Hello,

We need a small tethered inspection ROV for looking at dams, quay walls and outfalls. We are a nine-person machine shop in the subsea trade. We would build about 40 a year, each to one customer's order, so the instruments change from vehicle to vehicle.

It works down to 300 m, in fresh and salt water, and trims neutral in both. It must make two knots ahead in still water, and also move sideways, rise, sink and turn. The main camera has to look from straight up to straight down in under 6 seconds, with light wherever it looks. We want to take that camera out on deck with hand keys, without stripping the vehicle.

The standard fit is an HD survey camera looking ahead and our scanning sonar head (52 mm across, 76 mm high, two M4 threads 36 mm apart). The bow must also take two customer instruments with 44 mm round bodies, up to 0.5 kg each. Some buyers will want a gripper instead of the survey fit: 30 mm round body, 1.5 kg in water.

It has to pass a hatch 450 mm wide and 550 mm high, and be no longer than 850 mm. Two people lift it, so 40 kg at most with the survey fit. The lifting point must take 700 N, upward or toward the stern along the tether. The tether's fixing on the vehicle must take 700 N upward, and whatever else people grab to lift it 350 N.

Our console and tether stay. The console gives 300 V DC, isolated, and the vehicle may draw 1,050 W continuously. The tether is 10 mm thick and 335 m long.

We aim at 18,000 euros for parts and labour. There is 30,000 euros for tooling in all, and two fitters assemble each vehicle by hand.

Regards

**Design reasoning**

**What two knots and a 450 mm hatch ask for**

At 300 m the sea presses with 30 bar, or 3 N/mm². At two knots, a body 384 mm wide and about 420 mm high drags with ½ × 1000 × 1.0 × 0.16 × 1.03² = 85 N, and the tether adds to that. A 106 mm propeller in a nozzle should give about 45 N at 0.65 N m and 1,600 rpm. Two of them give 90 N standing still and less under way, which is too little. I fit four level ones, 180 N, two on each side so that unequal thrust turns the vehicle.

For rising and sidling, one upright and one crosswise thruster would do, but the crosswise one needs a clear 118 mm passage through the middle. Two thrusters canted 28° from upright do both jobs. Together they lift with 2 × 45 × cos 28° = 79 N; opposed they push sideways with 2 × 45 × sin 28° = 42 N. The price is heel: their axes cross only 75 mm above the floor, so a sideways push tips the vehicle until the floats right it.

Six like thrusters need one set of parts and spares; only the propellers are handed. Each motor takes 3.1 A at 48 V. With about 60 W for cameras, lamps and sonar, that makes 953 W, or about 1,015 W at the tether through a 94 % converter.

**Keeping 30 bar out**

A dry thruster would need a fast shaft seal that holds 30 bar. I fill the pods with oil instead. A sprung piston behind a rolling diaphragm keeps the oil just above the sea: 28 N of spring on a 37 mm mean diameter is 0.26 bar at mid-stroke. A plain 8 × 16 lip seal and two 608 bearings are then enough. The brushed gearmotor runs in the oil, which also carries off its heat. It has no encoder, because the pilot steers by picture and compass.

The electronics stay dry in a 6061 tube, 110 mm outside and 98 mm inside. Its hoop stress is 3 × 55 / 6 = 28 MPa; 6061-T6 yields at about 240 MPa. A long tube of this section buckles at 2 × 69,000 / 0.91 × (6/104)³ = 29 MPa of pressure, ten times the load. Every wire enters through one cap, so the tube and the other cap pull off freely. The converter can lose 74 W at peak; tray, two rails and soft pads pass that to the wet tube.

**A camera that looks straight up**

A camera tilting behind a fixed dome would need more than half a sphere of clear view, and its lamps would not follow. I tilt the whole head instead: one 90 mm tube with the camera between two lamps. The camera's glass, 10 mm thick over a 48 mm opening, sees 1.2 × 3 × (24/10)² = 21 MPa, and the lamps', 6 mm over 30 mm, 22.5 MPa; toughened borosilicate breaks above 100 MPa.

The sea pushes the 14 mm axle inward with 3 × π/4 × 14² = 462 N, and one 6000 bearing takes a quarter of its 1,960 N static rating, 490 N. I estimate 0.15 N m for weight and 0.45 N m for seal and lead at depth, against 0.7 N m rated. The motor's 12 rpm through a 2:1 gear pair gives 36° a second. Gearhead friction holds the head, and a screw in a curved slot stops it at about 92° either way.

**Frame, lift and floats**

The side plates are 10 mm HDPE. Each litre of aluminium plate would cost 1.7 kg of lift; HDPE costs none and does not corrode. Three 22 × 3 mm aluminium tubes tie the plates. With 350 N at mid-span a plain tube sees 42 MPa, and the stern bar 62 MPa beside its bolt holes.

The handle stands on a 12 mm aluminium yoke between the two floats. With 700 N toward the stern, the yoke bends most at its upper screw hole, where 43 mm of its 52 mm width is left: 700 × 181 / 1,032 = 123 MPa. Ahead of it a spine to the deck beam takes the tipping.

The floats are rigid foam of 0.25 g/cm³. Lighter foam lifts more, but this one has to stand 3 MPa and crushes at about 5. They lie on top, above the heavy parts, and are scooped out round the canted nozzles. Two smaller foam blocks hang under the deck beam.

Between fresh and salt water, 34 litres gain 0.85 kg of lift. Steel trim plates of 0.08 kg in water stack at stern and bow, so weight and pitch are set separately. Six are fitted for fresh water; salt water needs about eleven more and longer screws.

The survey camera sits in a clamp on the upper bow bar with the sonar on top. Two arms on the float studs end in 44 mm rings, and a cradle behind the lower bow bar takes the 30 mm gripper.

**Forty a year, 30,000 euros of tools**

That budget buys few moulds. I spend it on nozzles (240 a year), propellers (120 of each hand) and the two floats, whose shapes would be slow to cut. The nozzle is drafted so that its tool parts along the struts. Everything else but the circuit boards suits a machine shop: routed side plates, turned housings, laser-cut yoke and hangers, sawn bars, milled acetal saddles. Flat and prismatic shapes keep most pieces to one or two set-ups, and 4 mm dowels place the frame joints without assembly fixtures.

Motors, bearings, seals, diaphragms, glass, connectors, converter, camera blocks and zinc anodes are bought. Plastic mounts isolate most of the metal housings from one another, so each of the main ones has its own anode.

**Leads and tether**

Three thruster leads share one plug on the canister. The camera's lead hangs in a loop under the head for the tilt. A strop takes the tether's pull to the handle. Below it the tether hangs slack to a clamp on the stern bar, so its plug is never pulled.

**Building it and getting back in**

Thrusters, canister and camera head are built and tested aside. The fitters lay the starboard plate down, dowel and screw bars, beams and canister to it, and close the frame with the port plate. The level thrusters go in from above, then the floats, survey fit and handle, and last the camera head and the trim plates.

To take the head out, unplug it, remove four pivot screws through the side windows, level it, slide it 48 mm aft through a gate in each hanger, drop it and draw it out at the bow.

**Against the brief**

- Depth, 300 m: to be tested. The sums above hold, but the welded head tube with its three openings has to be proved under pressure.
- Two knots: to be tested. Sideways, vertical and turning motion: met; heel under a sideways push is to be tested.
- Tilt: ±90° met; 180/36 = 5 s at rated speed, to be tested at depth, where the torque margin is thin. A clear view straight up is missed with the survey fit, whose plug and lead cross part of it, and the head's own lead may hang into the view straight down. Before release the clamp must carry survey camera and sonar further forward, within the 92 mm of length left, their leads must run round the view, and the head's loop must be held aside; how far has to be worked out. So has the lens's angle, as the float stands 46 mm behind the line of sight and the instrument rings are near it.
- Light: met for the main view, as the lamps tilt with the camera.
- Camera out on deck: met. A level thruster is slower, because at least the stern float and a shelf come off first, and for the lower pair the upper thruster too.
- Hatch and length: met. It is 384 mm wide, about 457 mm high over the strop's lashing, and 758 mm long to the survey camera's bezel, without the tether, against 450, 550 and 850 mm.
- Mass: met at 34 kg, or 35 kg in salt-water trim, against 40 kg.
- Neutral trim in both waters: to be tested in a tank.
- Survey camera, sonar, 44 mm instruments and gripper: all have seats, but beside the survey fit an instrument may reach only about 110 mm below its ring, where the survey mount's nuts begin. With that fit no canister socket is free for these instruments; whether they need one has to be asked. Neutral trim in fresh water is missed with the gripper or two heavy instruments: the six trim plates can give back only 6 × 0.08 = 0.48 kg, which is too little, so these fits need foam of their own at the bow. Its size, by their weight in water, and its place have to be worked out. Trim with lighter instruments is to be tested.
- Lifting point, 700 N: met, 123 MPa in the yoke against 240 MPa.
- Bars, 350 N: met in the tubes, 62 MPa at worst against 240 MPa. The HDPE plates round the bow bars have yet to be worked out.
- Tether fixing, 700 N: the stern bar sees about 125 MPa at its bolt holes, which 6061-T6 bears. The HDPE plate is the weak spot, with an estimated margin of only 1.2 on its strength under lasting load. That load comes only if the strop fails, and briefly; to be tested, with the clamp's grip on the tether. For a brief pull HDPE has at least twice its lasting strength, which makes the margin about 2 × 1.2 = 2.4, so the plate stays as it is unless the test bends or cracks it.
- Supply: 1,015 W continuous by the sums, a thin margin under 1,050 W; to be tested. With the gripper at work it is missed: (6 × 3.1 + 2.1) × 48 / 0.94 = 1,057 W, so the control board must cap the thrusters' total current. With all thrusters at their current limit it draws about 1.23 kW; ask whether the console stands that for moments.
- Hand holes: none. The floats stand close behind the upper part of the side plates, in places only 2 mm away, so openings there would give a hold for fingertips only. The plates are closed there, and people lift by handle and bars. They may also grab the windows lower down, whose upper strip, 24 mm deep at its thinnest, must be worked out for 350 N.
- Cost and tooling: not costed; quotes are needed before release, against 18,000 euros a vehicle and 30,000 for tools. Like thrusters, brushed motors without encoders and the short list of moulds serve it.

The model does not have these changes yet: it still has the survey clamp in its old place, and it lacks the new lead runs, the holder for the head's loop, the cap on the thrusters' total current and the extra foam at the bow.

design.py (build123d, millimetres) builds the pieces and their assembly, and ends with product, the parts list, where each made piece names the folder of its shop programs. Its other words: bodies: what moves as one, the first standing still; joins: how the copies of a body hold; joints: a tree, each at 0 in the pose drawn; couples: gears, screws, belts and cables; springs: their two ends; cables: drawn only; order: each copy with the way it comes from, and how far; show: about six seconds of the product at work; yearly: how many are made in a year; spec: the ratings, loads, sizes and flows of such a product; drives: what moves each axis; tools: tool points with their payload; balances: it walks, flies, swims or balances. Part 1 of 5:

FILE: design.py
"""Tethered inspection ROV, 300 m class: six thrusters, tilting camera head and survey fit. The bow points to -y, port is +x."""
import functools
from collections import namedtuple
from math import acos, atan2, copysign, cos, degrees, pi, radians, sin, tan

from build123d import *


# ---------------------------------------------------------------- holes and standard sizes
UP, DOWN, PORT, STBD, AFT, FORE = (0, 0, 1), (0, 0, -1), (1, 0, 0), (-1, 0, 0), (0, 1, 0), (0, -1, 0)
SIDES = (1, -1)
ON_BASE = (Align.CENTER, Align.CENTER, Align.MIN)
UNF = 11.11  # 7/16-20 UNF stem of miniature subsea bulkhead connectors
SOCKET_FLATS, SOCKET_CORNERS, SOCKET_SEAT_D, LOCKING_SLEEVE_D, PLUG_D = 19, 21.8, 24, 22, 15.5  # micro circular series (MCBH); its face O-ring is 16 across
PITCH = {3: 0.5, 4: 0.7, 5: 0.8, 6: 1, 7: 0.75, 8: 1.25, UNF: 1.27}
CLEAR = {3: 3.4, 4: 4.5, 5: 5.5, 6: 6.6, 8: 9}
SINK = {3: 6.8, 4: 9, 5: 11.2}  # countersinks for ISO 10642 heads
FINE = 1  # pitch of the turned threads on bezels and tail caps
DOWEL_D, DOWEL_IN, DOWEL_OUT = 4, 8, 6  # ISO 2338 pins: pressed into one piece, and a slip fit in the other
CLAMP_GAP = 0.5  # each half of a clamp stops so far short of the middle of its seat
Drilled = namedtuple("Drilled", "at along d depth sink flat ream tap thread", defaults=(0, False, False, 0, 0))


def tapped(at, along, size, thread):
    """A tapped hole, drilled three pitches deeper than its thread."""
    return Drilled(at, along, round(size - PITCH[size] + 0.01, 1), thread + 3 * PITCH[size], tap=size, thread=thread)


def dowel_seat(at, along, depth=DOWEL_IN + 1):
    return Drilled(at, along, DOWEL_D - 0.02, depth, ream=True)


def dowel_hole(at, along, depth=DOWEL_OUT + 0.5):
    return Drilled(at, along, DOWEL_D + 0.1, depth, sink=DOWEL_D + 1)


def polar(r, angle, *rest):
    return (r * cos(radians(angle)), r * sin(radians(angle)), *rest)


def spot_face(d, outside, seat, angle, z):
    """A flat seat, at that radius, on a round body."""
    return Drilled(polar(outside / 2, angle, z), polar(-1, angle, 0), d, outside / 2 - seat, flat=True)


def four(u, v, du, dv):
    return [(u + i * du, v + j * dv) for i in SIDES for j in SIDES]


def both_sides(half):
    """An outline that is symmetric about its second axis, from its right half."""
    return [*half, *[(-c[0], *c[1:]) for c in reversed(half)]]


# Outlines list their corners as (u, v), (u, v, radius) or (u, v, -chamfer); turned sections as (diameter, z) likewise.

# ---------------------------------------------------------------- frame
HALF_WIDTH, PLATE_T, PLATE_EDGE = 192, 10, 1.5
INNER = HALF_WIDTH - PLATE_T
PLATE_OUTLINE = [(-362, 0, 24), (306, 0, 20), (343, 122, 80), (343, 337, 20), (152, 337, 40), (84, 256, 70), (-14, 256, 70),
                 (-78, 333, 45), (-240, 333, 200), (-358, 286, 24), (-278, 190, 130), (-278, 85, 130)]
PLATE_WINDOWS = [  # none beside the floats, which would leave room for fingertips only
    [(-268, 44, 10), (6, 44, 30), (32, 92, 60), (16, 142, 50), (-19, 164, 20), (-19, 232, 8), (-256, 232, 8), (-236, 180, 150), (-236, 98, 150)],
    [(46, 44, 10), (272, 44, 25), (286, 98, 40), (252, 140, 30), (252, 232, 8), (20, 232, 8), (20, 182, 20), (48, 156, 50), (66, 94, 90)],
    [(274, 142, 9), (294, 142, 9), (294, 238, 8), (274, 238, 8)]]
SPARE_SCREW, SPARE_HOLE = (-276, 86), (48, 34)  # mounting points for accessories; a screw keeps the tapped one clean
BAR_D, BAR_WALL, DRAIN_D, DRAIN_X = 22, 3, 6, 150  # tubes that flood from below and vent on top
BARS = [(-318, 276), (-305, 24), (319, 156)]  # upper bow, lower bow, and the stern bar
COLLAR_D, COLLAR_T, COLLAR_SCREW_R = 44, 14, 16
COLLAR_SECTION = [(BAR_D + 0.1, 0, -0.5), (COLLAR_D, 0, -0.5), (COLLAR_D, COLLAR_T, -1.5), (BAR_D + 0.1, COLLAR_T, -0.5)]
COLLAR_SCREWS = [polar(COLLAR_SCREW_R, a) for a in range(0, 360, 90)]
COLLAR_DOWELS = [polar(COLLAR_SCREW_R, a) for a in (135, 315)]
COLLAR_SEATS = [dowel_seat((*p, 0), UP) for p in COLLAR_DOWELS]
COLLAR_PIN_ANGLE, COLLAR_SEAT = 45, 20.5
COLLAR_HOLES = [*[tapped((*p, 0), UP, 5, COLLAR_T + 2) for p in COLLAR_SCREWS],
                Drilled(polar(COLLAR_D / 2, COLLAR_PIN_ANGLE, COLLAR_T / 2), polar(-1, COLLAR_PIN_ANGLE, 0), 10, COLLAR_D / 2 - COLLAR_SEAT, flat=True),
                Drilled(polar(COLLAR_SEAT, COLLAR_PIN_ANGLE, COLLAR_T / 2), polar(-1, COLLAR_PIN_ANGLE, 0), CLEAR[5], 12),
                tapped(polar(-BAR_D / 2 + 1, COLLAR_PIN_ANGLE, COLLAR_T / 2), polar(-1, COLLAR_PIN_ANGLE, 0), 5, 14)]
BAR_HOLES = [h for k in SIDES for h in (Drilled(polar(BAR_D / 2, COLLAR_PIN_ANGLE, k * (INNER - COLLAR_T / 2)), polar(-1, COLLAR_PIN_ANGLE, 0), 5.3, BAR_D + 1),
                                        Drilled((0, BAR_D / 2, k * DRAIN_X), FORE, DRAIN_D, BAR_D + 1))]
# Clamp and cap close face to face over the tether and squeeze it by 0.6 mm, so that no pull reaches its plug. Two bolts pin the clamp to the stern bar
TETHER_D, GRIP_SQUEEZE, GRIP_STRAIGHT, GRIP_FLARE_R, GRIP_FLARE = 10, 0.6, 34, 30, 30  # the groove flares at both ends, with that radius and angle
GRIP_W, GRIP_L, GRIP_T, GRIP_CAP_W, GRIP_CAP_T, GRIP_BAR, GRIP_BOLT = 50, 50, 35, 30, 10, 19, 17
GRIP_SCREWS, BAR_SEAT = four(0, 0, 10, 18), 22.23  # 7/8 inch reamer
GRIP_HOLES = [Drilled((GRIP_W / 2, GRIP_BAR - GRIP_T / 2, 0), STBD, BAR_SEAT, GRIP_W + 3, ream=True),
              *[Drilled((k * GRIP_BOLT, GRIP_BAR - GRIP_T / 2, GRIP_L / 2), DOWN, CLEAR[6], GRIP_L + 1) for k in SIDES], *[tapped((u, -GRIP_T / 2, w), AFT, 5, 12) for u, w in GRIP_SCREWS]]
GRIP_CAP_HOLES = [Drilled((u, GRIP_CAP_T / 2, w), FORE, CLEAR[5], GRIP_CAP_T + 2) for u, w in GRIP_SCREWS]
STERN_BAR_HOLES = [*BAR_HOLES, *[Drilled((0, BAR_D / 2, k * GRIP_BOLT), FORE, 6.3, BAR_D + 1) for k in SIDES]]

FLOAT_Z, SEAM_Y, SEAM_GAP = 272, 40, 1
STUD_X, STUD_YS = 146, (-143, 240)
HANGER_T = 6
DECK_Y, DECK_W, DECK_H, DECK_HALF = -135, 45, 30, INNER - HANGER_T
DECK_Z = FLOAT_Z - DECK_H / 2
FOOT_PATTERN = (14, 8)  # half pitches of the four screws in each beam end and bracket foot
FOOT_DOWELS = [k * FOOT_PATTERN[0] for k in SIDES]
SPINE_SCREW_X, SPINE_SCREW_Z = 7.5, 265
LEAD_D, CLIP_SCREW, CLIP_T, CLIP_W, CLIP_SQUEEZE = 5, 14.5, 2, 12, 0.2  # clips for three leads side by side
DECK_CLIP_X, DECK_CLIP_Z, PLATE_CLIP_Y, PLATE_CLIP_ZS = 100, 251.5, 40, (122, 92)
# Two blocks of the floats' foam hang under the deck beam, behind the camera head's way out, and lift 0.7 kg
BELLY_W, BELLY_H, BELLY_L, BELLY_X, BELLY_Y, BELLY_SCREW, BELLY_SCREW_Y, BELLY_WASHER = 55, 66, 148, 90, -109.5, 40, -122, (6.4, 18, 1.6)
BELLY_HOLES = [Drilled((BELLY_SCREW_Y - BELLY_Y, -BELLY_H / 2, k * BELLY_SCREW), AFT, 7, BELLY_H + 1) for k in SIDES]
PLATE_CLIP_HOLES = [tapped((PLATE_CLIP_Y, z + k * CLIP_SCREW, PLATE_T), DOWN, 5, PLATE_T + 2) for k, z in zip(SIDES, PLATE_CLIP_ZS)]
DECK_HOLES = [*[tapped((u, v, k * DECK_HALF), (0, 0, -k), 5, 16) for k in SIDES for u, v in four(0, 0, *FOOT_PATTERN)],
              *[dowel_seat((u, 0, k * DECK_HALF), (0, 0, -k)) for k in SIDES for u in FOOT_DOWELS],
              *[Drilled((-DECK_W / 2, SPINE_SCREW_Z - DECK_Z, k * SPINE_SCREW_X), PORT, CLEAR[6], DECK_W + 2) for k in SIDES],
              *[tapped((-DECK_W / 2, DECK_CLIP_Z + CLIP_SCREW - DECK_Z, k * DECK_CLIP_X), PORT, 5, 12) for k in SIDES],
              *[tapped((BELLY_SCREW_Y - DECK_Y, -DECK_H / 2, k * BELLY_X + j * BELLY_SCREW), AFT, 6, 14) for k in SIDES for j in SIDES],
              *[tapped((STUD_YS[0] - DECK_Y, DECK_H / 2, k * STUD_X), FORE, 8, 21) for k in SIDES]]
BLOCK_T = 40  # brackets and saddles that stand on a side plate
SHELF_T = 14
SHELF_OUTLINE = [(0, 0), (-48, 0, 2), (-48, -SHELF_T, 2), (-18, -SHELF_T, 9), (-18, -DECK_H, 2), (0, -DECK_H)]
SHELF_HOLES = [*[tapped((0, v, w), STBD, 5, 12) for w, v in four(0, -DECK_H / 2, *FOOT_PATTERN)], *[dowel_seat((0, -DECK_H / 2, w), STBD) for w in FOOT_DOWELS],
               tapped((STUD_X - INNER, 0, 0), FORE, 8, SHELF_T + 3)]

# Trim plates stack on the stern rail and on the bow's two tool pads, either side of the centre of buoyancy, so that weight and pitch are set separately.
# Each weighs 0.08 kg in water
RAIL_W, RAIL_T, RAIL_Y, RAIL_Z, RAIL_SCREW, RAIL_DOWEL = 40, 12, 284, 14, 12, 4
TRIM_PLATE, TRIM_T, TRIM_SCREW, TRIM_X, BOW_TRIM_Y = (60, RAIL_W), 5, 15, 38, -200
STERN_STACK, BOW_STACK = 2, 1  # plates a side, in fresh water with the survey fit
RAIL_HOLES = [*[h for k in SIDES for j in SIDES for h in (tapped((j * RAIL_SCREW, 0, k * INNER), (0, 0, -k), 5, 12), dowel_seat((j * RAIL_DOWEL, 0, k * INNER), (0, 0, -k)))],
              *[tapped((0, RAIL_T / 2, k * TRIM_X + j * TRIM_SCREW), FORE, 6, RAIL_T + 2) for k in SIDES for j in SIDES]]
PAD_W, PAD_SIDE, PAD_Y, PAD_Z, PAD_SCREW, PAD_ROW = 20, 40, -251, 23, 10, 9  # tool pads
# Cradle and cap clamp the optional gripper's 30 mm body, 3 mm above the lower bow bar
TOOL_D, TOOL_Z, CRADLE_T, CRADLE_HALF, CRADLE_FOOT, TOOL_SCREW, TOOL_CAP_TOP = 30, 53, 36, 27, 19, 21, 20
CRADLE_PAD = PAD_Z - TOOL_Z
CRADLE_OUTLINE = [(-CRADLE_HALF, CRADLE_PAD - 18), (CRADLE_FOOT, CRADLE_PAD - 18, 3), (CRADLE_FOOT, CRADLE_PAD + 2, 9), (CRADLE_HALF, CRADLE_PAD + 10, 3), (CRADLE_HALF, -CLAMP_GAP), (-CRADLE_HALF, -CLAMP_GAP)]
CRADLE_HOLES = [*[Drilled((CRADLE_FOOT, CRADLE_PAD - PAD_ROW, k * PAD_SCREW), STBD, CLEAR[5], CRADLE_FOOT + CRADLE_HALF + 2) for k in SIDES],
                *[dowel_hole((-CRADLE_HALF, CRADLE_PAD + PAD_ROW, k * PAD_SCREW), PORT) for k in SIDES],
                *[tapped((u, -CLAMP_GAP, w), FORE, 5, 12) for u, w in four(0, 0, TOOL_SCREW, PAD_SCREW)]]
TOOL_CAP_OUTLINE = both_sides([(CRADLE_HALF, CLAMP_GAP), (CRADLE_HALF, TOOL_CAP_TOP, 1.5)])
TOOL_CAP_HOLES = [Drilled((u, TOOL_CAP_TOP, w), FORE, CLEAR[5], TOOL_CAP_TOP + 1) for u, w in four(0, 0, TOOL_SCREW, PAD_SCREW)]
PAD_HOLES = [h for k in SIDES for h in (*[tapped((PAD_W / 2, v, w), STBD, 5, PAD_W + 2) for v, w in ((k * PAD_SCREW, 0), (PAD_ROW, k * PAD_SCREW))],
                                        dowel_seat((PAD_W / 2, -PAD_ROW, k * PAD_SCREW), STBD, PAD_W + 2), tapped((PAD_W / 2, 0, BOW_TRIM_Y - PAD_Y + k * TRIM_SCREW), STBD, 6, PAD_W + 2))]
PAD_END = BOW_TRIM_Y - PAD_Y + TRIM_PLATE[0] / 2
# Bore, diameter and thickness of the zinc anodes. Every housing and hanger that plastics cut off from the rest has its own, on masked, bare metal
ANODE, BUTTON_ANODE, BUTTON_THREAD, ANODE_Z = (5.5, 25, 12), (4.5, 16, 11), 6.5, 185

# ---------------------------------------------------------------- thruster (z along the shaft, 0 at the housing's front rim)
CANT, CANTED_X, CANTED_Z = 28, 100, 263
LEVEL_X, LEVEL_Y, LEVEL_ZS = 120, 262, (92, 224)  # the upper pair lies behind the plates
POD_D, POD_L, POD_BORE, TAIL_D, MOTOR_BORE = 52, 153, 44, 58, 43
BULKHEAD_FRONT, MOTOR_FACE, PILOT_D = -20, -24, 25
GEARHEAD_D, GEARHEAD_L, MOTOR_D, MOTOR_L = 42, 32, 40, 71
MOTOR_END = MOTOR_FACE - GEARHEAD_L - MOTOR_L
MOTOR_SCREWS = [polar(17.5, a) for a in range(45, 360, 90)]
MOTOR_TAGS = [(-8, k * 9, MOTOR_END - 4) for k in SIDES]
NOSE_SCREW_Z, NOSE_SCREW_ANGLES = -4, (0, 120, 240)
MOUTH_D, MOUTH_END, LEAD_IN_END = 45.5, -6, -8  # the nose's O-ring passes the screw holes unsqueezed
TAIL_THREAD, TAIL_RELIEF, DIAPHRAGM_SEAT, DIAPHRAGM_T = 53, -146, -140.5, 0.6
BEAD_BORE, BEAD_D, BEAD_H, BEAD_SQUEEZE, BEAD_ROOM = 46.5, 50.5, 3, 0.6, 0.8  # the diaphragm's bead, free; its gland is wider by the room
BAND_D, BAND_Z, BAND_W, BAND_SEAT = 68, -124, 18, 32.5  # gives the socket a diameter of thread, and its O-ring a flat 20 wide
POD_SOCKET = (BAND_SEAT, 0, BAND_Z - BAND_W / 2)
POD_ANODE_ANGLE, FILL_ANGLE = 45, -45
BLEEDER, BLEEDER_BORE = (25.4, 0, -16), 41
POD_SECTION = [(MOUTH_D, 0, -0.5), (POD_D, 0, -0.5), (POD_D, BAND_Z + 6), (BAND_D, BAND_Z), (BAND_D, BAND_Z - BAND_W), (TAIL_D, BAND_Z - BAND_W - 3),
               (TAIL_D, -POD_L, -0.5), (TAIL_THREAD, -POD_L, -0.3), (TAIL_THREAD, TAIL_RELIEF), (TAIL_THREAD + 0.6, TAIL_RELIEF), (TAIL_THREAD + 0.6, DIAPHRAGM_SEAT - BEAD_H),
               (BEAD_D + BEAD_ROOM, DIAPHRAGM_SEAT - BEAD_H), (BEAD_D + BEAD_ROOM, DIAPHRAGM_SEAT), (MOTOR_BORE, DIAPHRAGM_SEAT),
               (MOTOR_BORE, MOTOR_FACE), (PILOT_D, MOTOR_FACE), (PILOT_D, BULKHEAD_FRONT), (BLEEDER_BORE, BULKHEAD_FRONT), (BLEEDER_BORE, BLEEDER[2] + 3),
               (POD_BORE, BLEEDER[2] + 3), (POD_BORE, LEAD_IN_END), (MOUTH_D, MOUTH_END)]
MOTOR_HOLES = [Drilled((*p, BULKHEAD_FRONT), DOWN, CLEAR[3], 6) for p in MOTOR_SCREWS]
OIL_WAYS = [Drilled(polar(18.8, a, BLEEDER[2] + 3), DOWN, 6, BLEEDER[2] + 6 - MOTOR_FACE, flat=True) for a in (90, 180, 270)]  # through the bulkhead, past the gearhead's rim
POD_HOLES = [*[Drilled(polar(POD_D / 2, a, NOSE_SCREW_Z), polar(-1, a, 0), 3.2, 6) for a in NOSE_SCREW_ANGLES],
             *[h for a, size, length, seat in ((0, UNF, 15, SOCKET_SEAT_D), (POD_ANODE_ANGLE, 4, BUTTON_THREAD, 17), (FILL_ANGLE, 5, 13, 17))
               for h in (spot_face(seat, BAND_D, BAND_SEAT, a, POD_SOCKET[2]), tapped(polar(BAND_SEAT, a, POD_SOCKET[2]), polar(-1, a, 0), size, length))],
             spot_face(10, POD_D, BLEEDER[0], 0, BLEEDER[2]), tapped(BLEEDER, STBD, 5, 7.5)]
SHAFT_D, BEARING_608, BEARING_Z = 8, (8, 12.5, 22, 7), -4  # bore, inner ring, outside, width
BEARING_TOP = BEARING_Z + 2 * BEARING_608[3]
SEAL_D, SEAL_W, SEAL_Z, NOSE_L, NOSE_SPIGOT = 16, 5, 12, 18.5, -12.8
NOSE_RING, NOSE_RING_Z, NOSE_GROOVE_W = (41, 2), -10, 2.8
CIRCLIP_T, CIRCLIP_GROOVE, CIRCLIP_LUG = 1, 1.1, 4.2  # DIN 472
NOSE_SECTION = [(10, NOSE_L), (26, NOSE_L), (POD_D, 5, 8), (POD_D, 0), (MOUTH_D - 0.06, 0), (MOUTH_D - 0.06, MOUTH_END + 0.2),
                (POD_BORE - 0.06, LEAD_IN_END + 0.2), (POD_BORE - 0.06, NOSE_RING_Z + NOSE_GROOVE_W / 2),
                (NOSE_RING[0], NOSE_RING_Z + NOSE_GROOVE_W / 2), (NOSE_RING[0], NOSE_RING_Z - NOSE_GROOVE_W / 2), (POD_BORE - 0.06, NOSE_RING_Z - NOSE_GROOVE_W / 2),
                (POD_BORE - 0.06, NOSE_SPIGOT, -0.5), (BEARING_608[2], NOSE_SPIGOT, -0.5), (BEARING_608[2], BEARING_Z - CIRCLIP_GROOVE),
                (BEARING_608[2] + 1, BEARING_Z - CIRCLIP_GROOVE), (BEARING_608[2] + 1, BEARING_Z), (BEARING_608[2], BEARING_Z), (BEARING_608[2], BEARING_TOP),
                (SEAL_D, BEARING_TOP, -0.8), (SEAL_D, SEAL_Z + SEAL_W), (10, SEAL_Z + SEAL_W)]
NOSE_HOLES = [tapped(polar(MOUTH_D / 2, a, NOSE_SCREW_Z), polar(-1, a, 0), 3, 6) for a in NOSE_SCREW_ANGLES]
COUPLING_D, COUPLING_Z, OUTPUT_END = 12.5, -21, -12  # the circlip's lugs pass over the coupling
KEY_W, KEY_L, KEY_TOP = 3, 8, 5.2  # DIN 6885 key of the gearhead's output
HUB_Z, HUB_TOP, HUB_SEAT, PIN_Z, PIN_D, PIN_L, SHAFT_END, NUT_THREAD = 20, 38, 35, 22.5, 3, 14, 48, 6
E_CLIP = (6, 12, 0.7)  # DIN 6799: groove, outside, thickness
SHAFT_SECTION = [(0, COUPLING_Z), (COUPLING_D, COUPLING_Z, -0.5), (COUPLING_D, -6.5), (12, -6.5), (12, BEARING_Z), (SHAFT_D, BEARING_Z), (SHAFT_D, BEARING_TOP),
                 (E_CLIP[0], BEARING_TOP), (E_CLIP[0], BEARING_TOP + E_CLIP[2] + 0.05), (SHAFT_D, BEARING_TOP + E_CLIP[2] + 0.05), (SHAFT_D, HUB_SEAT, -0.3),
                 (4.6, HUB_SEAT), (4.6, HUB_SEAT + 2), (NUT_THREAD, HUB_SEAT + 2), (NUT_THREAD, SHAFT_END, -0.7), (0, SHAFT_END)]
SHAFT_SOCKET = Drilled((0, 0, COUPLING_Z), UP, SHAFT_D, 10.5, sink=9, ream=True)
SHAFT_HOLES = [Drilled((SHAFT_D / 2, 0, PIN_Z), STBD, PIN_D, 11, ream=True)]
# The nut, at 2 N m, clamps the propeller's knurled steel insert on the shaft's step; the pin lies free in the insert's slot and takes only torque.
INSERT_D, INSERT_BORE, INSERT_WAIST, PIN_SLOT_W, PIN_SLOT_TOP = 16, 8.1, (27, 31), 3.1, 24.4
INSERT_SECTION = [(INSERT_BORE, HUB_Z, -0.4), (INSERT_D, HUB_Z), (INSERT_D, INSERT_WAIST[0]), (INSERT_D - 1, INSERT_WAIST[0]), (INSERT_D - 1, INSERT_WAIST[1]),
                  (INSERT_D, INSERT_WAIST[1]), (INSERT_D, HUB_TOP), (NUT_THREAD + 0.1, HUB_TOP), (NUT_THREAD + 0.1, HUB_SEAT), (INSERT_BORE, HUB_SEAT)]
HUB_D, HUB_DRAFT = 23, 0.5  # at its top; how much it widens, or under a blade narrows, toward its foot
PROP_R, PROP_PITCH, BLADES = 53, 115, 4  # about 45 N of thrust at 1600 rpm and 0.65 N m
BLADE_ROWS = [(9, 15, 4.3), (19, 20, 4), (31, 28, 3.6), (43, 36, 3.3), (55, 44, 3)]  # radius, chord, thickness
BLADE_Z, BLADE_START = (HUB_Z + HUB_TOP) / 2, 45
NOZZLE_D, NOZZLE_BORE, NOZZLE_IN, NOZZLE_OUT, NOZZLE_CROWN, NOZZLE_THROAT, NOZZLE_SEAT = 118, 109, 6, 48, 11, 16, 30
NOZZLE_SECTION = [(NOZZLE_BORE + 3, NOZZLE_IN, 1.2), (NOZZLE_D - 0.3, NOZZLE_IN, 1.2), (NOZZLE_D, NOZZLE_CROWN), (NOZZLE_D - 2, NOZZLE_OUT, 1), (NOZZLE_BORE + 1.2, NOZZLE_OUT, 1),
                  (NOZZLE_BORE, NOZZLE_THROAT)]
HUB_ENDS = [NOSE_SCREW_Z - k * 6.5 for k in SIDES]
NOZZLE_HUB = [(POD_D + 0.45, HUB_ENDS[0], -0.5), (2 * NOZZLE_SEAT - 0.15, HUB_ENDS[0], -0.5), (2 * NOZZLE_SEAT, NOSE_SCREW_Z), (2 * NOZZLE_SEAT - 0.15, HUB_ENDS[1]),
              (POD_D + 0.45, HUB_ENDS[1]), (POD_D + 0.3, NOSE_SCREW_Z)]
NOZZLE_HOLES = [Drilled(polar(NOZZLE_SEAT, a, NOSE_SCREW_Z), polar(-1, a, 0), CLEAR[3], 5) for a in NOSE_SCREW_ANGLES]
STRUT_T, STRUT_ENDS = 4.4, [(29.6, 11), (56, 12)]  # radius and chord at hub and ring
STRUT_SLOPE = (NOZZLE_THROAT - NOSE_SCREW_Z) / (NOZZLE_BORE / 2 - NOZZLE_SEAT)
# A sprung piston in a rolling diaphragm holds the oil 0.19 to 0.32 bar over the sea. It stands in the middle of its 8 mm stroke, and 50 K move it by 2.5 mm.
# The liner squeezes the bead and stays still while the tail cap is screwed home.
# The piston's flange ends the stroke on the tail cap and on the liner's shoulder, where the spring still gives 21 N and the diaphragm is 5 mm clear of the motor's tags.
LINER_BORE, LINER_D, PISTON_D, PISTON_Z, PISTON_CROWN, PISTON_STROKE, PISTON_FLANGE = 40, 44, 34, -143, 5, 8, 2
SPRING_WIRE, SPRING_MEAN, SPRING_FREE, SPRING_SEAT_D = 1.6, 22, 32, 24.5
TAIL_LIP, TAIL_END, TAIL_ROOM, SPRING_FLOOR = -145, -167, -163, -164.5
BEAD_SEAT, PISTON_END = DIAPHRAGM_SEAT - BEAD_H + BEAD_SQUEEZE, TAIL_ROOM + PISTON_STROKE / 2
SHOULDER_BORE, SHOULDER_T, SHOULDER_Z = PISTON_D + 1, 2, TAIL_ROOM + PISTON_FLANGE + PISTON_STROKE
LINER_SECTION = [(LINER_BORE, TAIL_ROOM + 0.5), (LINER_D - 0.2, TAIL_ROOM + 0.5, -0.5), (LINER_D - 0.2, TAIL_LIP), (BEAD_D + BEAD_ROOM - 0.2, TAIL_LIP), (BEAD_D + BEAD_ROOM - 0.2, BEAD_SEAT),
                 (BEAD_BORE - BEAD_ROOM, BEAD_SEAT), (BEAD_BORE - BEAD_ROOM, DIAPHRAGM_SEAT - DIAPHRAGM_T, 0.5), (LINER_BORE, DIAPHRAGM_SEAT - DIAPHRAGM_T, 1),
                 (LINER_BORE, SHOULDER_Z + SHOULDER_T), (SHOULDER_BORE, SHOULDER_Z + SHOULDER_T, -0.3), (SHOULDER_BORE, SHOULDER_Z, -0.3), (LINER_BORE, SHOULDER_Z)]
PISTON_SECTION = [(0, PISTON_Z), (PISTON_D, PISTON_Z, 1.5), (PISTON_D, PISTON_END + PISTON_FLANGE), (LINER_BORE - 0.6, PISTON_END + PISTON_FLANGE, -0.4), (LINER_BORE - 0.6, PISTON_END, -0.4),
                  (SPRING_SEAT_D, PISTON_END), (SPRING_SEAT_D, PISTON_Z - PISTON_CROWN), (0, PISTON_Z - PISTON_CROWN)]
TAIL_SECTION = [(0, TAIL_END), (TAIL_D - 9, TAIL_END, 9), (TAIL_D, -POD_L), (TAIL_THREAD - 1.6, -POD_L), (TAIL_THREAD - 1.6, 2 - POD_L), (TAIL_THREAD, 2 - POD_L),
                (TAIL_THREAD, TAIL_LIP, -0.6), (LINER_D, TAIL_LIP, -0.5), (LINER_D, TAIL_ROOM), (SPRING_SEAT_D, TAIL_ROOM), (SPRING_SEAT_D, SPRING_FLOOR), (0, SPRING_FLOOR)]
TAIL_HOLES = [Drilled(polar(15.5, a, TAIL_END), UP, 4, 6) for a in range(45, 360, 90)]  # sea vents, which also take the pin spanner and the gauge for the piston

# ---------------------------------------------------------------- thruster clamps, centre beam, lifting yoke and handle
CLAMP_T, CLAMP_LUG, CLAMP_HALF, CLAMP_SCREW = 20, 10.5, 43, 37
SADDLE_Y, SADDLE_FOOT_ZS, SADDLE_REACH = 178, (24, 249), INNER - LEVEL_X
LOW_FOOT, HIGH_FOOT = (foot - axis for foot, axis in zip(SADDLE_FOOT_ZS, LEVEL_ZS))
LOW_SADDLE_OUTLINE = [(-CLAMP_HALF, -CLAMP_GAP), (-CLAMP_HALF, -20, 4), (-8, -38, 30), (20, -46, 20), (44, LOW_FOOT - 15, 6), (SADDLE_REACH, LOW_FOOT - 15),
                      (SADDLE_REACH, LOW_FOOT + 17), (CLAMP_HALF, -32, 20), (CLAMP_HALF, -CLAMP_GAP)]
HIGH_SADDLE_OUTLINE = [(CLAMP_GAP, -CLAMP_HALF), (20, -CLAMP_HALF, 4), (40, -4, 20), (SADDLE_REACH, HIGH_FOOT - 15), (SADDLE_REACH, CLAMP_HALF), (CLAMP_GAP, CLAMP_HALF)]
LOW_SADDLE_HOLES = [*[tapped((SADDLE_REACH, v, w), STBD, 5, 12) for w, v in four(0, LOW_FOOT, *FOOT_PATTERN)], *[dowel_seat((SADDLE_REACH, LOW_FOOT, w), STBD) for w in FOOT_DOWELS],
                    *[tapped((k * CLAMP_SCREW, -CLAMP_GAP, 0), FORE, 5, 15.5) for k in SIDES]]
HIGH_SADDLE_HOLES = [*[tapped((SADDLE_REACH, v, w), STBD, 5, 12) for w, v in four(0, HIGH_FOOT, *FOOT_PATTERN)], *[dowel_seat((SADDLE_REACH, HIGH_FOOT, w), STBD) for w in FOOT_DOWELS],
                     *[tapped((CLAMP_GAP, k * CLAMP_SCREW, 0), PORT, 5, 15.5) for k in SIDES]]
CLAMP_HOLES = [Drilled((k * CLAMP_SCREW, CLAMP_LUG, 0), FORE, CLEAR[5], CLAMP_LUG + 2) for k in SIDES]
BEAM_Y, BEAM_T, BEAM_Z, BEAM_SCREW = -8, 12, 178, 9
CLEAT_W, CLEAT_H, CLEAT_L = 20, 30, 28  # doubles the screws at each end of the centre beam
CLEAT_Y = BEAM_Y + (BEAM_T + CLEAT_W) / 2
CLEAT_HOLES = [*[tapped((0, k * BEAM_SCREW, 0), UP, 5, 12) for k in SIDES], dowel_seat((0, 0, 0), UP), tapped((-CLEAT_W / 2, 0, CLEAT_L / 2), PORT, 5, CLEAT_W + 2)]
# Each canted thruster is pinched in a thin ring on a stem, which hides behind the nozzle's hub and leaves the jet free
CANTED_REACH, CANTED_CLAMP_Z = SEAM_Y - BEAM_Y - BEAM_T / 2, -90
CANTED_T, CANTED_RING_D, CANTED_STEM_W, CANTED_SCREW, CANTED_LUGS_W, CANTED_SLIT, CANTED_PINCH = 22, 60, 12, 5.5, 20, 4, 37
CANTED_SADDLE_HOLES = [Drilled((CANTED_LUGS_W / 2, CANTED_PINCH, 0), STBD, CLEAR[5], CANTED_LUGS_W / 2 - 1), tapped((-CANTED_LUGS_W / 2, CANTED_PINCH, 0), PORT, 5, CANTED_LUGS_W / 2),
                       *[tapped((0, -CANTED_REACH, k * CANTED_SCREW), AFT, 5, CANTED_REACH - POD_D / 2 + 2) for k in SIDES]]
CANTED_SCREWS = [(CANTED_X + z * sin(radians(CANT)), CANTED_Z + z * cos(radians(CANT))) for z in (CANTED_CLAMP_Z + k * CANTED_SCREW for k in SIDES)]
YOKE_FOOT, YOKE_TOP, YOKE_SCREW_ZS, YOKE_BLOCK_W = 222, 374, (234, 260), 30
YOKE_BLOCK_L, YOKE_BLOCK_Z = SEAM_Y - BEAM_Y - BEAM_T, (YOKE_FOOT + FLOAT_Z) / 2
# The spine ties the yoke to the deck beam
SPINE_L = BEAM_Y - BEAM_T / 2 - DECK_Y - DECK_W / 2
SPINE_HOLES = [*[tapped((0, z - YOKE_BLOCK_Z, 0), UP, 8, 18) for z in YOKE_SCREW_ZS], *[tapped((k * SPINE_SCREW_X, SPINE_SCREW_Z - YOKE_BLOCK_Z, SPINE_L), DOWN, 6, 18) for k in SIDES],
               *[Drilled((YOKE_BLOCK_W / 2, v, z), STBD, 24, YOKE_BLOCK_W + 1) for v, z in ((0, 42), (-6, 76))]]
BEAM_FACE_SCREWS = [(k * x, z) for k in SIDES for x, z in (*CANTED_SCREWS, (INNER - CLEAT_L / 2, BEAM_Z))]
BEAM_OUTLINE = both_sides([(INNER, BEAM_Z - 16), (INNER, BEAM_Z + 16), (100, BEAM_Z + 16, 40), (18, 238, 20), (18, FLOAT_Z, 4)])
BEAM_HOLES = [*[tapped((k * INNER, BEAM_Z + j * BEAM_SCREW, BEAM_T / 2), (-k, 0, 0), 5, 12) for k in SIDES for j in SIDES],
              *[dowel_seat((k * INNER, BEAM_Z, BEAM_T / 2), (-k, 0, 0), DOWEL_IN + 0.3) for k in SIDES],
              *[Drilled((*p, BEAM_T), DOWN, CLEAR[5], BEAM_T + 2) for p in BEAM_FACE_SCREWS], tapped((0, ANODE_Z, BEAM_T), DOWN, 5, BEAM_T + 2),
              *[Drilled((0, z, BEAM_T), DOWN, CLEAR[8], BEAM_T + 2) for z in YOKE_SCREW_ZS]]
HANDLE_X, HANDLE_FOOT, HANDLE_SEAT, HANDLE_T, POST_D, POST_WALL = 70, 402, 422, 20, 12, 2.5
YOKE_OUTLINE = both_sides([(26, YOKE_FOOT, 8), (26, 320, 40), (78, 356, 10), (78, HANDLE_FOOT), (62, HANDLE_FOOT), (62, YOKE_TOP, 8)])
YOKE_HOLES = [*[Drilled((0, z, BEAM_T), DOWN, CLEAR[8], BEAM_T + 2) for z in YOKE_SCREW_ZS], *[tapped((k * HANDLE_X, HANDLE_FOOT, BEAM_T / 2), FORE, 6, 13) for k in SIDES]]
YOKE_BLOCK_HOLES = [Drilled((0, z - YOKE_BLOCK_Z, 0), UP, CLEAR[8], YOKE_BLOCK_L + 2) for z in YOKE_SCREW_ZS]
HANDLE_OUTLINE = [(62, HANDLE_FOOT), (78, HANDLE_FOOT), (78, 437, 12), (0, 455, 280), (-78, 437, 12), (-78, HANDLE_FOOT), (-62, HANDLE_FOOT), (-62, 427, 8), (0, 441, 240), (62, 427, 8)]
HANDLE_HOLES = [h for k in SIDES for h in (Drilled((k * HANDLE_X, 442, 0), FORE, 11, 442 - HANDLE_SEAT, flat=True),
                                           Drilled((k * HANDLE_X, HANDLE_SEAT, 0), FORE, CLEAR[6], HANDLE_SEAT - HANDLE_FOOT + 2))]
HANDLE_EDGE = 4

# ---------------------------------------------------------------- floats and instrument arms
# Sections: y, half width, top of the upright side, height of the ridges, height of the trough.
FLOAT_ROWS = [(-288, 168, 298, 361, 348), (-254, 174, 301, 378, 361), (-216, 177, 305, 389, 370), (-177, 179, 310, 396, 376), (-137, 180, 316, 401, 380),
              (-97, 180, 321, 404, 383), (-57, 180, 325, 405, 385), *[(y, 180, 326, 406, 386) for y in range(-17, 200, 40)],
              (222, 180, 328, 406, 386), (260, 180, 330, 405, 386), (296, 179, 331, 403, 385), (330, 176, 331, 399, 383)]
RIDGE_X, SKIRT_Z, BOW_EDGE, STERN_EDGE, BAY_EDGE, NOTCH_EDGE, SCOOP_EDGE, FOOT_EDGE = 100, 242, 28, 24, 18, 10, 8, 7
BOW_BAY = both_sides([(112, -300), (88, -186, 50)])
STERN_NOTCH = both_sides([(20, 240, 17), (28, 345)])
YOKE_RECESS = both_sides([(90, SKIRT_Z), (90, 376), (79, 376), (79, 420), (61, 420), (61, 385), (51, 376)])
SCOOP_R, TUNNEL_R, TUNNEL_Y = 66, 64, 256
KEEL_OUTLINE, KEEL_XS = [(-106, FLOAT_Z), (-72, 232, 12), (-16, 232, 6), (-16, FLOAT_Z)], (17, 172)  # two keels, either side of the spine, lift 0.65 kg
FLOAT_DENSITY = 0.25  # g/cm3: closed-cell rigid polyurethane that crushes at about 5 MPa, against 3 MPa at 300 m
SLEEVE_D, SLEEVE_WALL, WELL_Z, WELL_D, BIG_WASHER = 15.88, 3.18, 393, 26, (8.4, 24, 2)  # 5/8 x 1/8 inch tube
POST_SOCKET = 14  # an arm's post is bonded over so much of its sleeve, and two dowels hold the arm's aim on it
FLOAT_HOLES = [[h for k in SIDES for h in (Drilled((k * STUD_X, y, 406), DOWN, WELL_D, 406 - floor, flat=True), Drilled((k * STUD_X, y, floor), DOWN, round(SLEEVE_D), floor - FLOAT_Z + 2))]
               for y, floor in zip(STUD_YS, (WELL_Z - POST_SOCKET, WELL_Z))]
ARM_Z, ARM_T, ARM_EDGE, ARM_ANGLE, ARM_REACH, ARM_SCREWS, ARM_DOWEL = 407, 10, 2, 31, 159, (102, 118), 8.5
ARM_OUTLINE = [(-16, -16, 6), (128, -16, 3), (128, 16, 3), (-16, 16, 6)]
ARM_HOLES = [Drilled((0, 0, ARM_T), DOWN, 8.4, ARM_T + 2), *[Drilled((x, 0, ARM_T), DOWN, CLEAR[4], ARM_T + 2) for x in ARM_SCREWS], *[dowel_hole((k * ARM_DOWEL, 0, 0), UP) for k in SIDES]]
ARM_POST_D, ARM_POST_L = WELL_D - 0.2, ARM_Z - WELL_Z
ARM_POST_SECTION = [(8.5, 0), (round(SLEEVE_D), 0), (round(SLEEVE_D), -POST_SOCKET, -0.5), (ARM_POST_D, -POST_SOCKET, -0.5), (ARM_POST_D, ARM_POST_L, -0.5), (8.5, ARM_POST_L)]
ARM_POST_HOLES = [dowel_seat((k * ARM_DOWEL, 0, ARM_POST_L), DOWN) for k in SIDES]
RING_BORE, RING_SLIT, RING_PINCH_X = 44, 2.5, -27
RING_OUTLINE = [(30, -30, 29), (30, 30, 29), (-33, 30, 3), (-33, 7, 4.5), (-64, 7, 3), (-64, -12, 3), (-33, -12, 4.5), (-33, -30, 12)]
RING_SLIT_V = 14
RING_HOLES = [*[tapped((x - ARM_REACH, 0, ARM_T), DOWN, 4, ARM_T + 2) for x in ARM_SCREWS],
              Drilled((RING_PINCH_X, 30, ARM_T / 2), FORE, CLEAR[4], 30 - RING_SLIT_V), tapped((RING_PINCH_X, RING_SLIT_V - RING_SLIT / 2, ARM_T / 2), FORE, 4, 15)]

# ---------------------------------------------------------------- pressure caps and window ports
SPIGOT_L, CAP_CORD, CAP_GROOVE_W, CAP_GROOVE_DEPTH, CAP_RING_ZS, CAP_PLAY = 18, 2.5, 3.4, 2, (-5, -12), 0.1
CAP_SCREW_ANGLES, SEAL_BORE_L, RAW_BORE_STEP = (30, 150, 210, 330), 18.5, 1
BOND_WASHER = (3.2, 6, 0.4)  # its teeth cut the cap's anodising, so that each screw bonds the cap to the tube's bare thread


def cap_rim(outside, bore, flange):
    """Flange, and spigot with two O-ring grooves; z = 0 is the face that meets the tube."""
    spigot, root = bore - CAP_PLAY, bore - 2 * CAP_GROOVE_DEPTH
    grooves = [(d, z + k * CAP_GROOVE_W / 2) for z in CAP_RING_ZS for d, k in ((spigot, 1), (root, 1), (root, -1), (spigot, -1))]
    return [(outside, flange, -0.4), (outside, 0, -0.4), (spigot, 0), *grooves, (spigot, -SPIGOT_L, -1)]


def cap_screws(outside, bore):
    return [polar((outside + bore) / 4, a) for a in CAP_SCREW_ANGLES]


def cap_holes(outside, bore, flange):
    return [Drilled((*p, flange), DOWN, 3.2, flange + 1) for p in cap_screws(outside, bore)]


def jacking_holes(outside, bore, flange):
    """Two M3 screws in these threads bear on the tube's end and draw the cap."""
    return [tapped((k * (outside + bore) / 4, 0, flange), DOWN, 3, flange + 1) for k in SIDES]


def tube_section(outside, bore, half, through=False):
    """A pressure tube with lead-ins, bored through or only at each end for the O-rings."""
    raw = [(bore, half - SEAL_BORE_L), (bore - RAW_BORE_STEP, half - SEAL_BORE_L), (bore - RAW_BORE_STEP, SEAL_BORE_L - half), (bore, SEAL_BORE_L - half)]
    return [(bore + 1, -half), (outside, -half, -0.4), (outside, half, -0.4), (bore + 1, half), (bore, half - 1.5), *([] if through else raw), (bore, 1.5 - half)]


Window = namedtuple("Window", "d t")
CAMERA_WINDOW, LAMP_WINDOW, AUX_WINDOW, SURVEY_WINDOW = Window(54, 10), Window(36, 6), Window(24, 5), Window(46, 10)
LEDGE, WINDOW_CORD, GLAND_W, GLAND_DEPTH, BEZEL_THREAD, BEZEL_OVER, BEZEL_L, BEZEL_LIP = 3, 2, 1.55, 2.8, 10, 15, 8, 2.5


def port_mouth(window, front):
    """From the thread's shoulder over the front rim down to the ledge that bears the window."""
    thread, gland, seat = window.d + BEZEL_THREAD, window.d + 2 * GLAND_W, window.d + 0.2
    return [(thread - 1.6, front - BEZEL_L - 1), (thread - 1.6, front - BEZEL_L + 1), (thread, front - BEZEL_L + 1), (thread, front, -0.6), (gland, front, -0.3),
            (gland, front - GLAND_DEPTH), (seat, front - GLAND_DEPTH), (seat, front - window.t), (window.d - 2 * LEDGE, front - window.t)]


def bezel_section(window):
    thread, aperture = window.d + BEZEL_THREAD, window.d - 4
    return [(aperture, 0), (thread + 0.6, 0), (thread + 0.6, -2), (thread, -2), (thread, -BEZEL_L, -0.3), (window.d + BEZEL_OVER, -BEZEL_L, -0.4),
            (window.d + BEZEL_OVER, BEZEL_LIP, -1.2), (aperture, BEZEL_LIP, -1.5)]


LED_T, REFLECTOR_L, REFLECTOR_GAP = 2, 12, 0.5  # the gap leaves the window on its ledge alone


def reflector_section(window):
    outside = window.d - 2 * LEDGE - 0.2
    return [(10, 0), (outside, 0, -0.3), (outside, REFLECTOR_L), (outside - 2, REFLECTOR_L)]


# ---------------------------------------------------------------- electronics canister
CAN_Y, CAN_Z, CAN_X, CAN_HALF = -42, 100, 16, 126
CAN = CAN_D, CAN_BORE, CAN_FLANGE = 110, 98, 16  # at 300 m the wall bears 28 MPa, a tenth of what would buckle it
RECESS_D, RECESS_FLOOR, VENT_POCKET_D, VENT_FLOOR, SOCKET_R, SENSOR_AT, CAN_ANODE = 87, -2, 74, 5, 37.5, (0, -16), (0, 9.5)
CAN_SECTION = tube_section(CAN_D, CAN_BORE, CAN_HALF, through=True)
CAN_HOLES = [tapped((*p, k * CAN_HALF), (0, 0, -k), 3, 10.5) for k in SIDES for p in cap_screws(CAN_D, CAN_BORE)]
CAN_CAP_RIM = [(0, CAN_FLANGE), *cap_rim(*CAN), (RECESS_D, -SPIGOT_L, -0.5), (RECESS_D, RECESS_FLOOR)]

CONNECTOR_CAP_SECTION = [*CAN_CAP_RIM, (0, RECESS_FLOOR)]
VENT_CAP_SECTION = [*CAN_CAP_RIM, (VENT_POCKET_D, RECESS_FLOOR), (VENT_POCKET_D, VENT_FLOOR), (0, VENT_FLOOR)]
CAN_FOOT_HOLE = tapped((0, -CAN_D / 2, CAN_FLANGE / 2), AFT, 6, 10.5)
# The seven sockets stand 32.5 mm apart, which leaves room for a socket wrench and 10.5 mm between the sleeves. A gripper, carried in place of the survey fit, takes the sonar's socket.
# All that has a wire is in this cap, so that tube and vent cap come off freely.
SOCKETS = ("tether", "drive 1", "drive 2", "sonar", "survey", "lamps", "camera")
SOCKET_ANGLES = {name: 360 / len(SOCKETS) * (i + 0.5) - 90 for i, name in enumerate(SOCKETS)}
CONNECTOR_CAP_HOLES = [*cap_holes(*CAN), *jacking_holes(*CAN), tapped((*CAN_ANODE, CAN_FLANGE), DOWN, 5, 9.5),
                       *[tapped((*p, CAN_FLANGE), DOWN, UNF, CAN_FLANGE - RECESS_FLOOR + 3) for p in (SENSOR_AT, *[polar(SOCKET_R, a) for a in SOCKET_ANGLES.values()])]]
VENT_CAP_HOLES = [*cap_holes(*CAN), *jacking_holes(*CAN), tapped((0, 0, CAN_FLANGE), DOWN, UNF, CAN_FLANGE - VENT_FLOOR + 3)]
CAN_FOOT_Z, CAN_FOOT_W, CAN_FOOT_PATTERN = 24, 96, (38, 10)
CAN_SADDLE_OUTLINE = both_sides([(CAN_FOOT_W / 2, 4 - CAN_Z, 4), (CAN_FOOT_W / 2, -56, 6), (32, -42)])
FINGER_ROOM_D = 128  # the saddle is cut back where it overhangs the cap
CAN_BOLT_SEAT, CAN_BOLT_W = -79.5, CAN_FLANGE / 2 - BLOCK_T / 2
CAN_SADDLE_SEATS = [dowel_seat((k * CAN_FOOT_PATTERN[0], CAN_FOOT_Z - CAN_Z, BLOCK_T / 2), DOWN) for k in SIDES]
CAN_SADDLE_HOLES = [*[tapped((*p, BLOCK_T / 2), DOWN, 5, 15) for p in four(0, CAN_FOOT_Z - CAN_Z, *CAN_FOOT_PATTERN)], *CAN_SADDLE_SEATS,
                    Drilled((0, 4 - CAN_Z, CAN_BOLT_W), AFT, 12.5, CAN_BOLT_SEAT + CAN_Z - 4, flat=True), Drilled((0, CAN_BOLT_SEAT, CAN_BOLT_W), AFT, CLEAR[6], 29)]
SADDLE_SPACER_L, SADDLE_SPACER_H = INNER + CAN_X - CAN_HALF - BLOCK_T, 35
SADDLE_SPACER_HOLES = [*[Drilled((*p, 0), UP, CLEAR[5], SADDLE_SPACER_L + 2) for p in four(0, 0, *CAN_FOOT_PATTERN)],
                       *[h for k in SIDES for h in (dowel_seat((k * CAN_FOOT_PATTERN[0], 0, 0), UP), dowel_hole((k * CAN_FOOT_PATTERN[0], 0, SADDLE_SPACER_L), DOWN))]]
LEAK_PROBE, EARTH_STUD, LUG_T, LUG_L = (12, 6, 3), (23, 0), 0.8, 11
TRAY_X, TRAY_Z, TRAY_T, TRAY_HALF, TRAY_L, NECK_L, NECK_HALF = CAN_X - CAN_HALF - RECESS_FLOOR, CAN_Z - 12, 10, 38, 223, 29, 22
TRAY_MIDDLE = TRAY_Z + TRAY_T / 2 - CAN_Z
TRAY_OUTLINE = [(0, -NECK_HALF), (NECK_L, -NECK_HALF, 5), (NECK_L, -TRAY_HALF), (TRAY_L, -TRAY_HALF), (TRAY_L, TRAY_HALF), (NECK_L, TRAY_HALF), (NECK_L, NECK_HALF, 5), (0, NECK_HALF)]
# At peak thrust the converter loses 74 W. Two rails on the tray's edges, on heat paste, pass that through gap pads to the wet tube: 0.24 K/W, or 18 K over the sea.
GAP_PAD_T, GAP_PAD_FITTED, HEAT_RAIL_W, HEAT_RAIL_T, HEAT_RAIL_L, BRICK_X, HEAT_RAIL_SCREWS = 2, 1.6, 40, 10, 100, 88, (-25, 0, 25)
CROWN_R, CROWN_CENTRE = CAN_BORE / 2 - GAP_PAD_FITTED, (0, -TRAY_HALF - HEAT_RAIL_T / 2)
HEAT_RAIL_HOLES = [h for z in HEAT_RAIL_SCREWS
                   for h in (Drilled((TRAY_MIDDLE, HEAT_RAIL_T / 2, z), FORE, 8.5, HEAT_RAIL_T / 2, flat=True), Drilled((TRAY_MIDDLE, 0, z), FORE, 4.2, HEAT_RAIL_T / 2 + 1))]
TRAY_EDGE_HOLES = [tapped((BRICK_X + x, k * TRAY_HALF, TRAY_T / 2), (0, -k, 0), 4, 9) for k in SIDES for x in HEAT_RAIL_SCREWS]
# The tray's milled ends are dowelled to the connector cap and to a guide that slides in the bored tube, ahead of the pads. That holds their squeeze at 0.4 +- 0.2 mm.
TRAY_DOWEL, GUIDE_SCREW, GUIDE_D, GUIDE_T, GUIDE_WAY_D, GUIDE_WAYS = 15, 6.5, CAN_BORE - 0.2, 8, 25, (-31, 16)
TRAY_SEATS = [dowel_seat((u, k * TRAY_DOWEL, TRAY_T / 2), along) for u, along in ((0, PORT), (TRAY_L, STBD)) for k in SIDES]
TRAY_END_HOLES = [*TRAY_SEATS, *[tapped((TRAY_L, k * GUIDE_SCREW, TRAY_T / 2), STBD, 4, 10) for k in SIDES]]
FOOT_SIDE, FOOT_L, FOOT_CAP_SCREW, FOOT_TRAY_SCREW = 20, 44, 7, 16
FOOT_TRAY_ROW = 14  # from the tray's end to the foot's two screws, which stand beyond the dowels' seats
TRAY_FOOT_HOLES = [*[Drilled((FOOT_SIDE / 2, 0, k * FOOT_CAP_SCREW), STBD, CLEAR[4], FOOT_SIDE + 2) for k in SIDES],
                   *[Drilled((FOOT_TRAY_ROW - FOOT_SIDE / 2, FOOT_SIDE / 2, k * FOOT_TRAY_SCREW), FORE, CLEAR[4], FOOT_SIDE + 2) for k in SIDES]]
CAP_TRAY_HOLES = [h for k in SIDES for h in (tapped((k * FOOT_CAP_SCREW, TRAY_Z + TRAY_T + FOOT_SIDE / 2 - CAN_Z, RECESS_FLOOR), UP, 4, 11.5),
                                             dowel_hole((k * TRAY_DOWEL, TRAY_MIDDLE, RECESS_FLOOR), UP))]
BOARD_T, BOARD_HOLE, SPACER_D, SPACER_L = 1.6, 3.2, 6, 6
DRIVE_BOARD, DRIVE_BOARD_SCREWS, DRIVE_BOARD_XS = (96, 72), four(0, 0, 43, 31), (77, 174)
DRIVE_PLUGS = {"motor 1": (-30, 28), "motor 2": (0, 28), "motor 3": (30, 28), "power": (-34, -26), "control": (31, -31)}
CONTROL_BOARD, CONTROL_BOARD_SCREWS, CONTROL_BOARD_X, CONTROL_SPACER_L = (72, 64), four(0, 0, 31, 25), 186, 10
CONTROL_PLUGS = {"camera": (0, 27), "survey": (17, 27), "sonar": (-20, -26), "lamps": (-7, -26), "depth": (6, -26), "leak": (17, -26),
                 "power": (-7, 0), "drive 1": (25, 6.5), "drive 2": (25, -6.5), "link": (31, 0)}
BRAKE_RESISTOR, BRAKE_BODY_L, BRAKE_FLANGE_T, BRAKE_SCREW = (60, 30, 7), 44, 1.5, 26  # it lies on the tray, under the control board
# The power board is the full-brick converter's carrier: it is soldered on the pins, and the converter's screws hold and earth it.
BRICK, BRICK_SCREWS, BRICK_PIN_D, BRICK_PIN_L, POWER_SPACER_L = (117, 61, 13), four(0, 0, 53.3, 25.4), 2, 6, 3
BRICK_PINS = [(x, k * y) for x, y in ((-50, 15), (44, 18), (50, 18)) for k in SIDES]  # plus and minus of the input, and twice of the output
BRICK_PIN_HOLE = BRICK_PIN_D + 0.3
POWER_PLUGS = {"in": (-42, 0), "drive 1": (47, 7.4), "drive 2": (47, -7.4), "control": (26, 7), "brake": (26, -8.5)}
INLET_PEG_D, INLET_PEGS = 3, [(POWER_PLUGS["in"][0] - 10, k * 4.2) for k in SIDES]  # Mini-Fit Jr. header
TETHER_BOARD_D, TETHER_BOARD_FLAT, TETHER_BOARD_SCREWS = 84, 32, [polar(36, a) for a in (90, 210, 330)]  # it stands on the guide, in the vent cap's recess
TETHER_PLUGS = {"link": (-32, 0), "tether": (10, -26)}
GUIDE_SECTION = [(0, 0), (GUIDE_D, 0, -0.5), (GUIDE_D, GUIDE_T - 3), (GUIDE_D - 2, GUIDE_T), (0, GUIDE_T)]
GUIDE_HOLES = [*[Drilled((k * GUIDE_SCREW, TRAY_MIDDLE, GUIDE_T), DOWN, CLEAR[4], GUIDE_T + 1) for k in SIDES], *[dowel_hole((k * TRAY_DOWEL, TRAY_MIDDLE, 0), UP, GUIDE_T + 1) for k in SIDES],
               *[Drilled((0, v, GUIDE_T), DOWN, GUIDE_WAY_D, GUIDE_T + 1) for v in GUIDE_WAYS], *[tapped((*p, GUIDE_T), DOWN, 3, GUIDE_T + 1) for p in TETHER_BOARD_SCREWS]]
TRAY_FACE_SCREWS = [*[(x + u, v) for x in DRIVE_BOARD_XS for u, v in DRIVE_BOARD_SCREWS], *[(CONTROL_BOARD_X + u, v) for u, v in CONTROL_BOARD_SCREWS],
                    *[(CONTROL_BOARD_X + k * BRAKE_SCREW, 0) for k in SIDES], *[(BRICK_X + u, v) for u, v in BRICK_SCREWS], *[(FOOT_TRAY_ROW, k * FOOT_TRAY_SCREW) for k in SIDES]]
TRAY_HOLES = [tapped((*p, TRAY_T), DOWN, 4 if p[0] <= EARTH_STUD[0] else 3, TRAY_T + 2) for p in (*TRAY_FACE_SCREWS, EARTH_STUD)]
STEM_L, SOCKET_HEX, SOCKET_THREAD, SOCKET_L, PLUG_L, ELBOW_REACH = 12.7, 6, 16, 16, 32, 22
TETHER_ELBOW, CAMERA_ELBOW = 42, 28
# Two ties hold the camera's lead along the front of the tube, so that its loop stays above the skids
CAMERA_LEAD, TIE_W, TIE_T, TIE_HEAD, TIE_XS = 8, 4.8, 1.3, (5, 8, 8), (-50, -100)
TIE_REACH = (CAN_D + CAMERA_LEAD) / 2

# ---------------------------------------------------------------- tilting camera head (z along the tilt axis, x the line of sight)
TILT_Y, TILT_Z, TILT_POSE, TILT_RANGE, TILT_OVERRUN = -232, 185, 22, 90, 1
HEAD = HEAD_D, HEAD_BORE, HEAD_FLANGE = 90, 78, 10
HEAD_HALF, LAMP_OFFSET = 120, 76  # the lamp barrels end 1.5 mm short of the seal bores
MAIN_CAMERA, SURVEY_CAMERA, CAMERA_BASE = (28, 32, 27, 52), (34, 62, 33, 88), 2  # side and length of the body, lens diameter, length over all
CAMERA_BARREL_D, CAMERA_BACK, CAMERA_FLOOR, CAMERA_FRONT, CAMERA_EAR = 66, -10, -4, 60, 19
LAMP_BARREL_D, LAMP_BACK, LAMP_FRONT, WELD_PLAY = 48, 31, 57, 0.2
LAMP_FLOOR = LAMP_FRONT - LAMP_WINDOW.t - REFLECTOR_GAP - REFLECTOR_L - LED_T
HEAD_SECTION = tube_section(HEAD_D, HEAD_BORE, HEAD_HALF)
HEAD_PORTS = [(0, CAMERA_BARREL_D + WELD_PLAY), *[(k * LAMP_OFFSET, LAMP_BARREL_D + WELD_PLAY) for k in SIDES]]
VENT_ANGLE, VENT_Z, VENT_SEAT, VENT_THREAD = -46, -66, 44, 5
HEAD_HOLES = [*[tapped((*p, k * HEAD_HALF), (0, 0, -k), 3, 8) for k in SIDES for p in cap_screws(HEAD_D, HEAD_BORE)],
              spot_face(17, HEAD_D, VENT_SEAT, VENT_ANGLE, VENT_Z),
              tapped(polar(VENT_SEAT, VENT_ANGLE, VENT_Z), polar(-1, VENT_ANGLE, 0), VENT_THREAD, 8)]
CAMERA_BARREL_SECTION = [(12, CAMERA_BACK), (CAMERA_BARREL_D, CAMERA_BACK, -1), (CAMERA_BARREL_D, CAMERA_FRONT - BEZEL_L - 1), *port_mouth(CAMERA_WINDOW, CAMERA_FRONT),
                         (CAMERA_WINDOW.d - 2 * LEDGE, CAMERA_FLOOR), (12, CAMERA_FLOOR)]
CAMERA_BARREL_HOLES = [tapped((k * CAMERA_EAR, 0, CAMERA_BACK), UP, 3, 8) for k in SIDES]
LAMP_BARREL_SECTION = [(5, LAMP_BACK), (LAMP_BARREL_D, LAMP_BACK, -0.5), (LAMP_BARREL_D, LAMP_FRONT - BEZEL_L - 1), *port_mouth(LAMP_WINDOW, LAMP_FRONT),
                       (LAMP_WINDOW.d - 2 * LEDGE, LAMP_FLOOR), (5, LAMP_FLOOR)]
BEARING_6000, TILT_BEARING_Z, AXLE_D, TILT_SEAL_D = (10, 15.1, 26, 8), -15, 14, 22  # at 300 m the sea pushes the axle in with 465 N; one bearing takes 490
TILT_BEARING_TOP = TILT_BEARING_Z + 2 * BEARING_6000[3]
TILT_CLIP_D, TILT_CLIP_T, TILT_CLIP_GROOVE = 27.2, 1.2, 1.3  # DIN 472
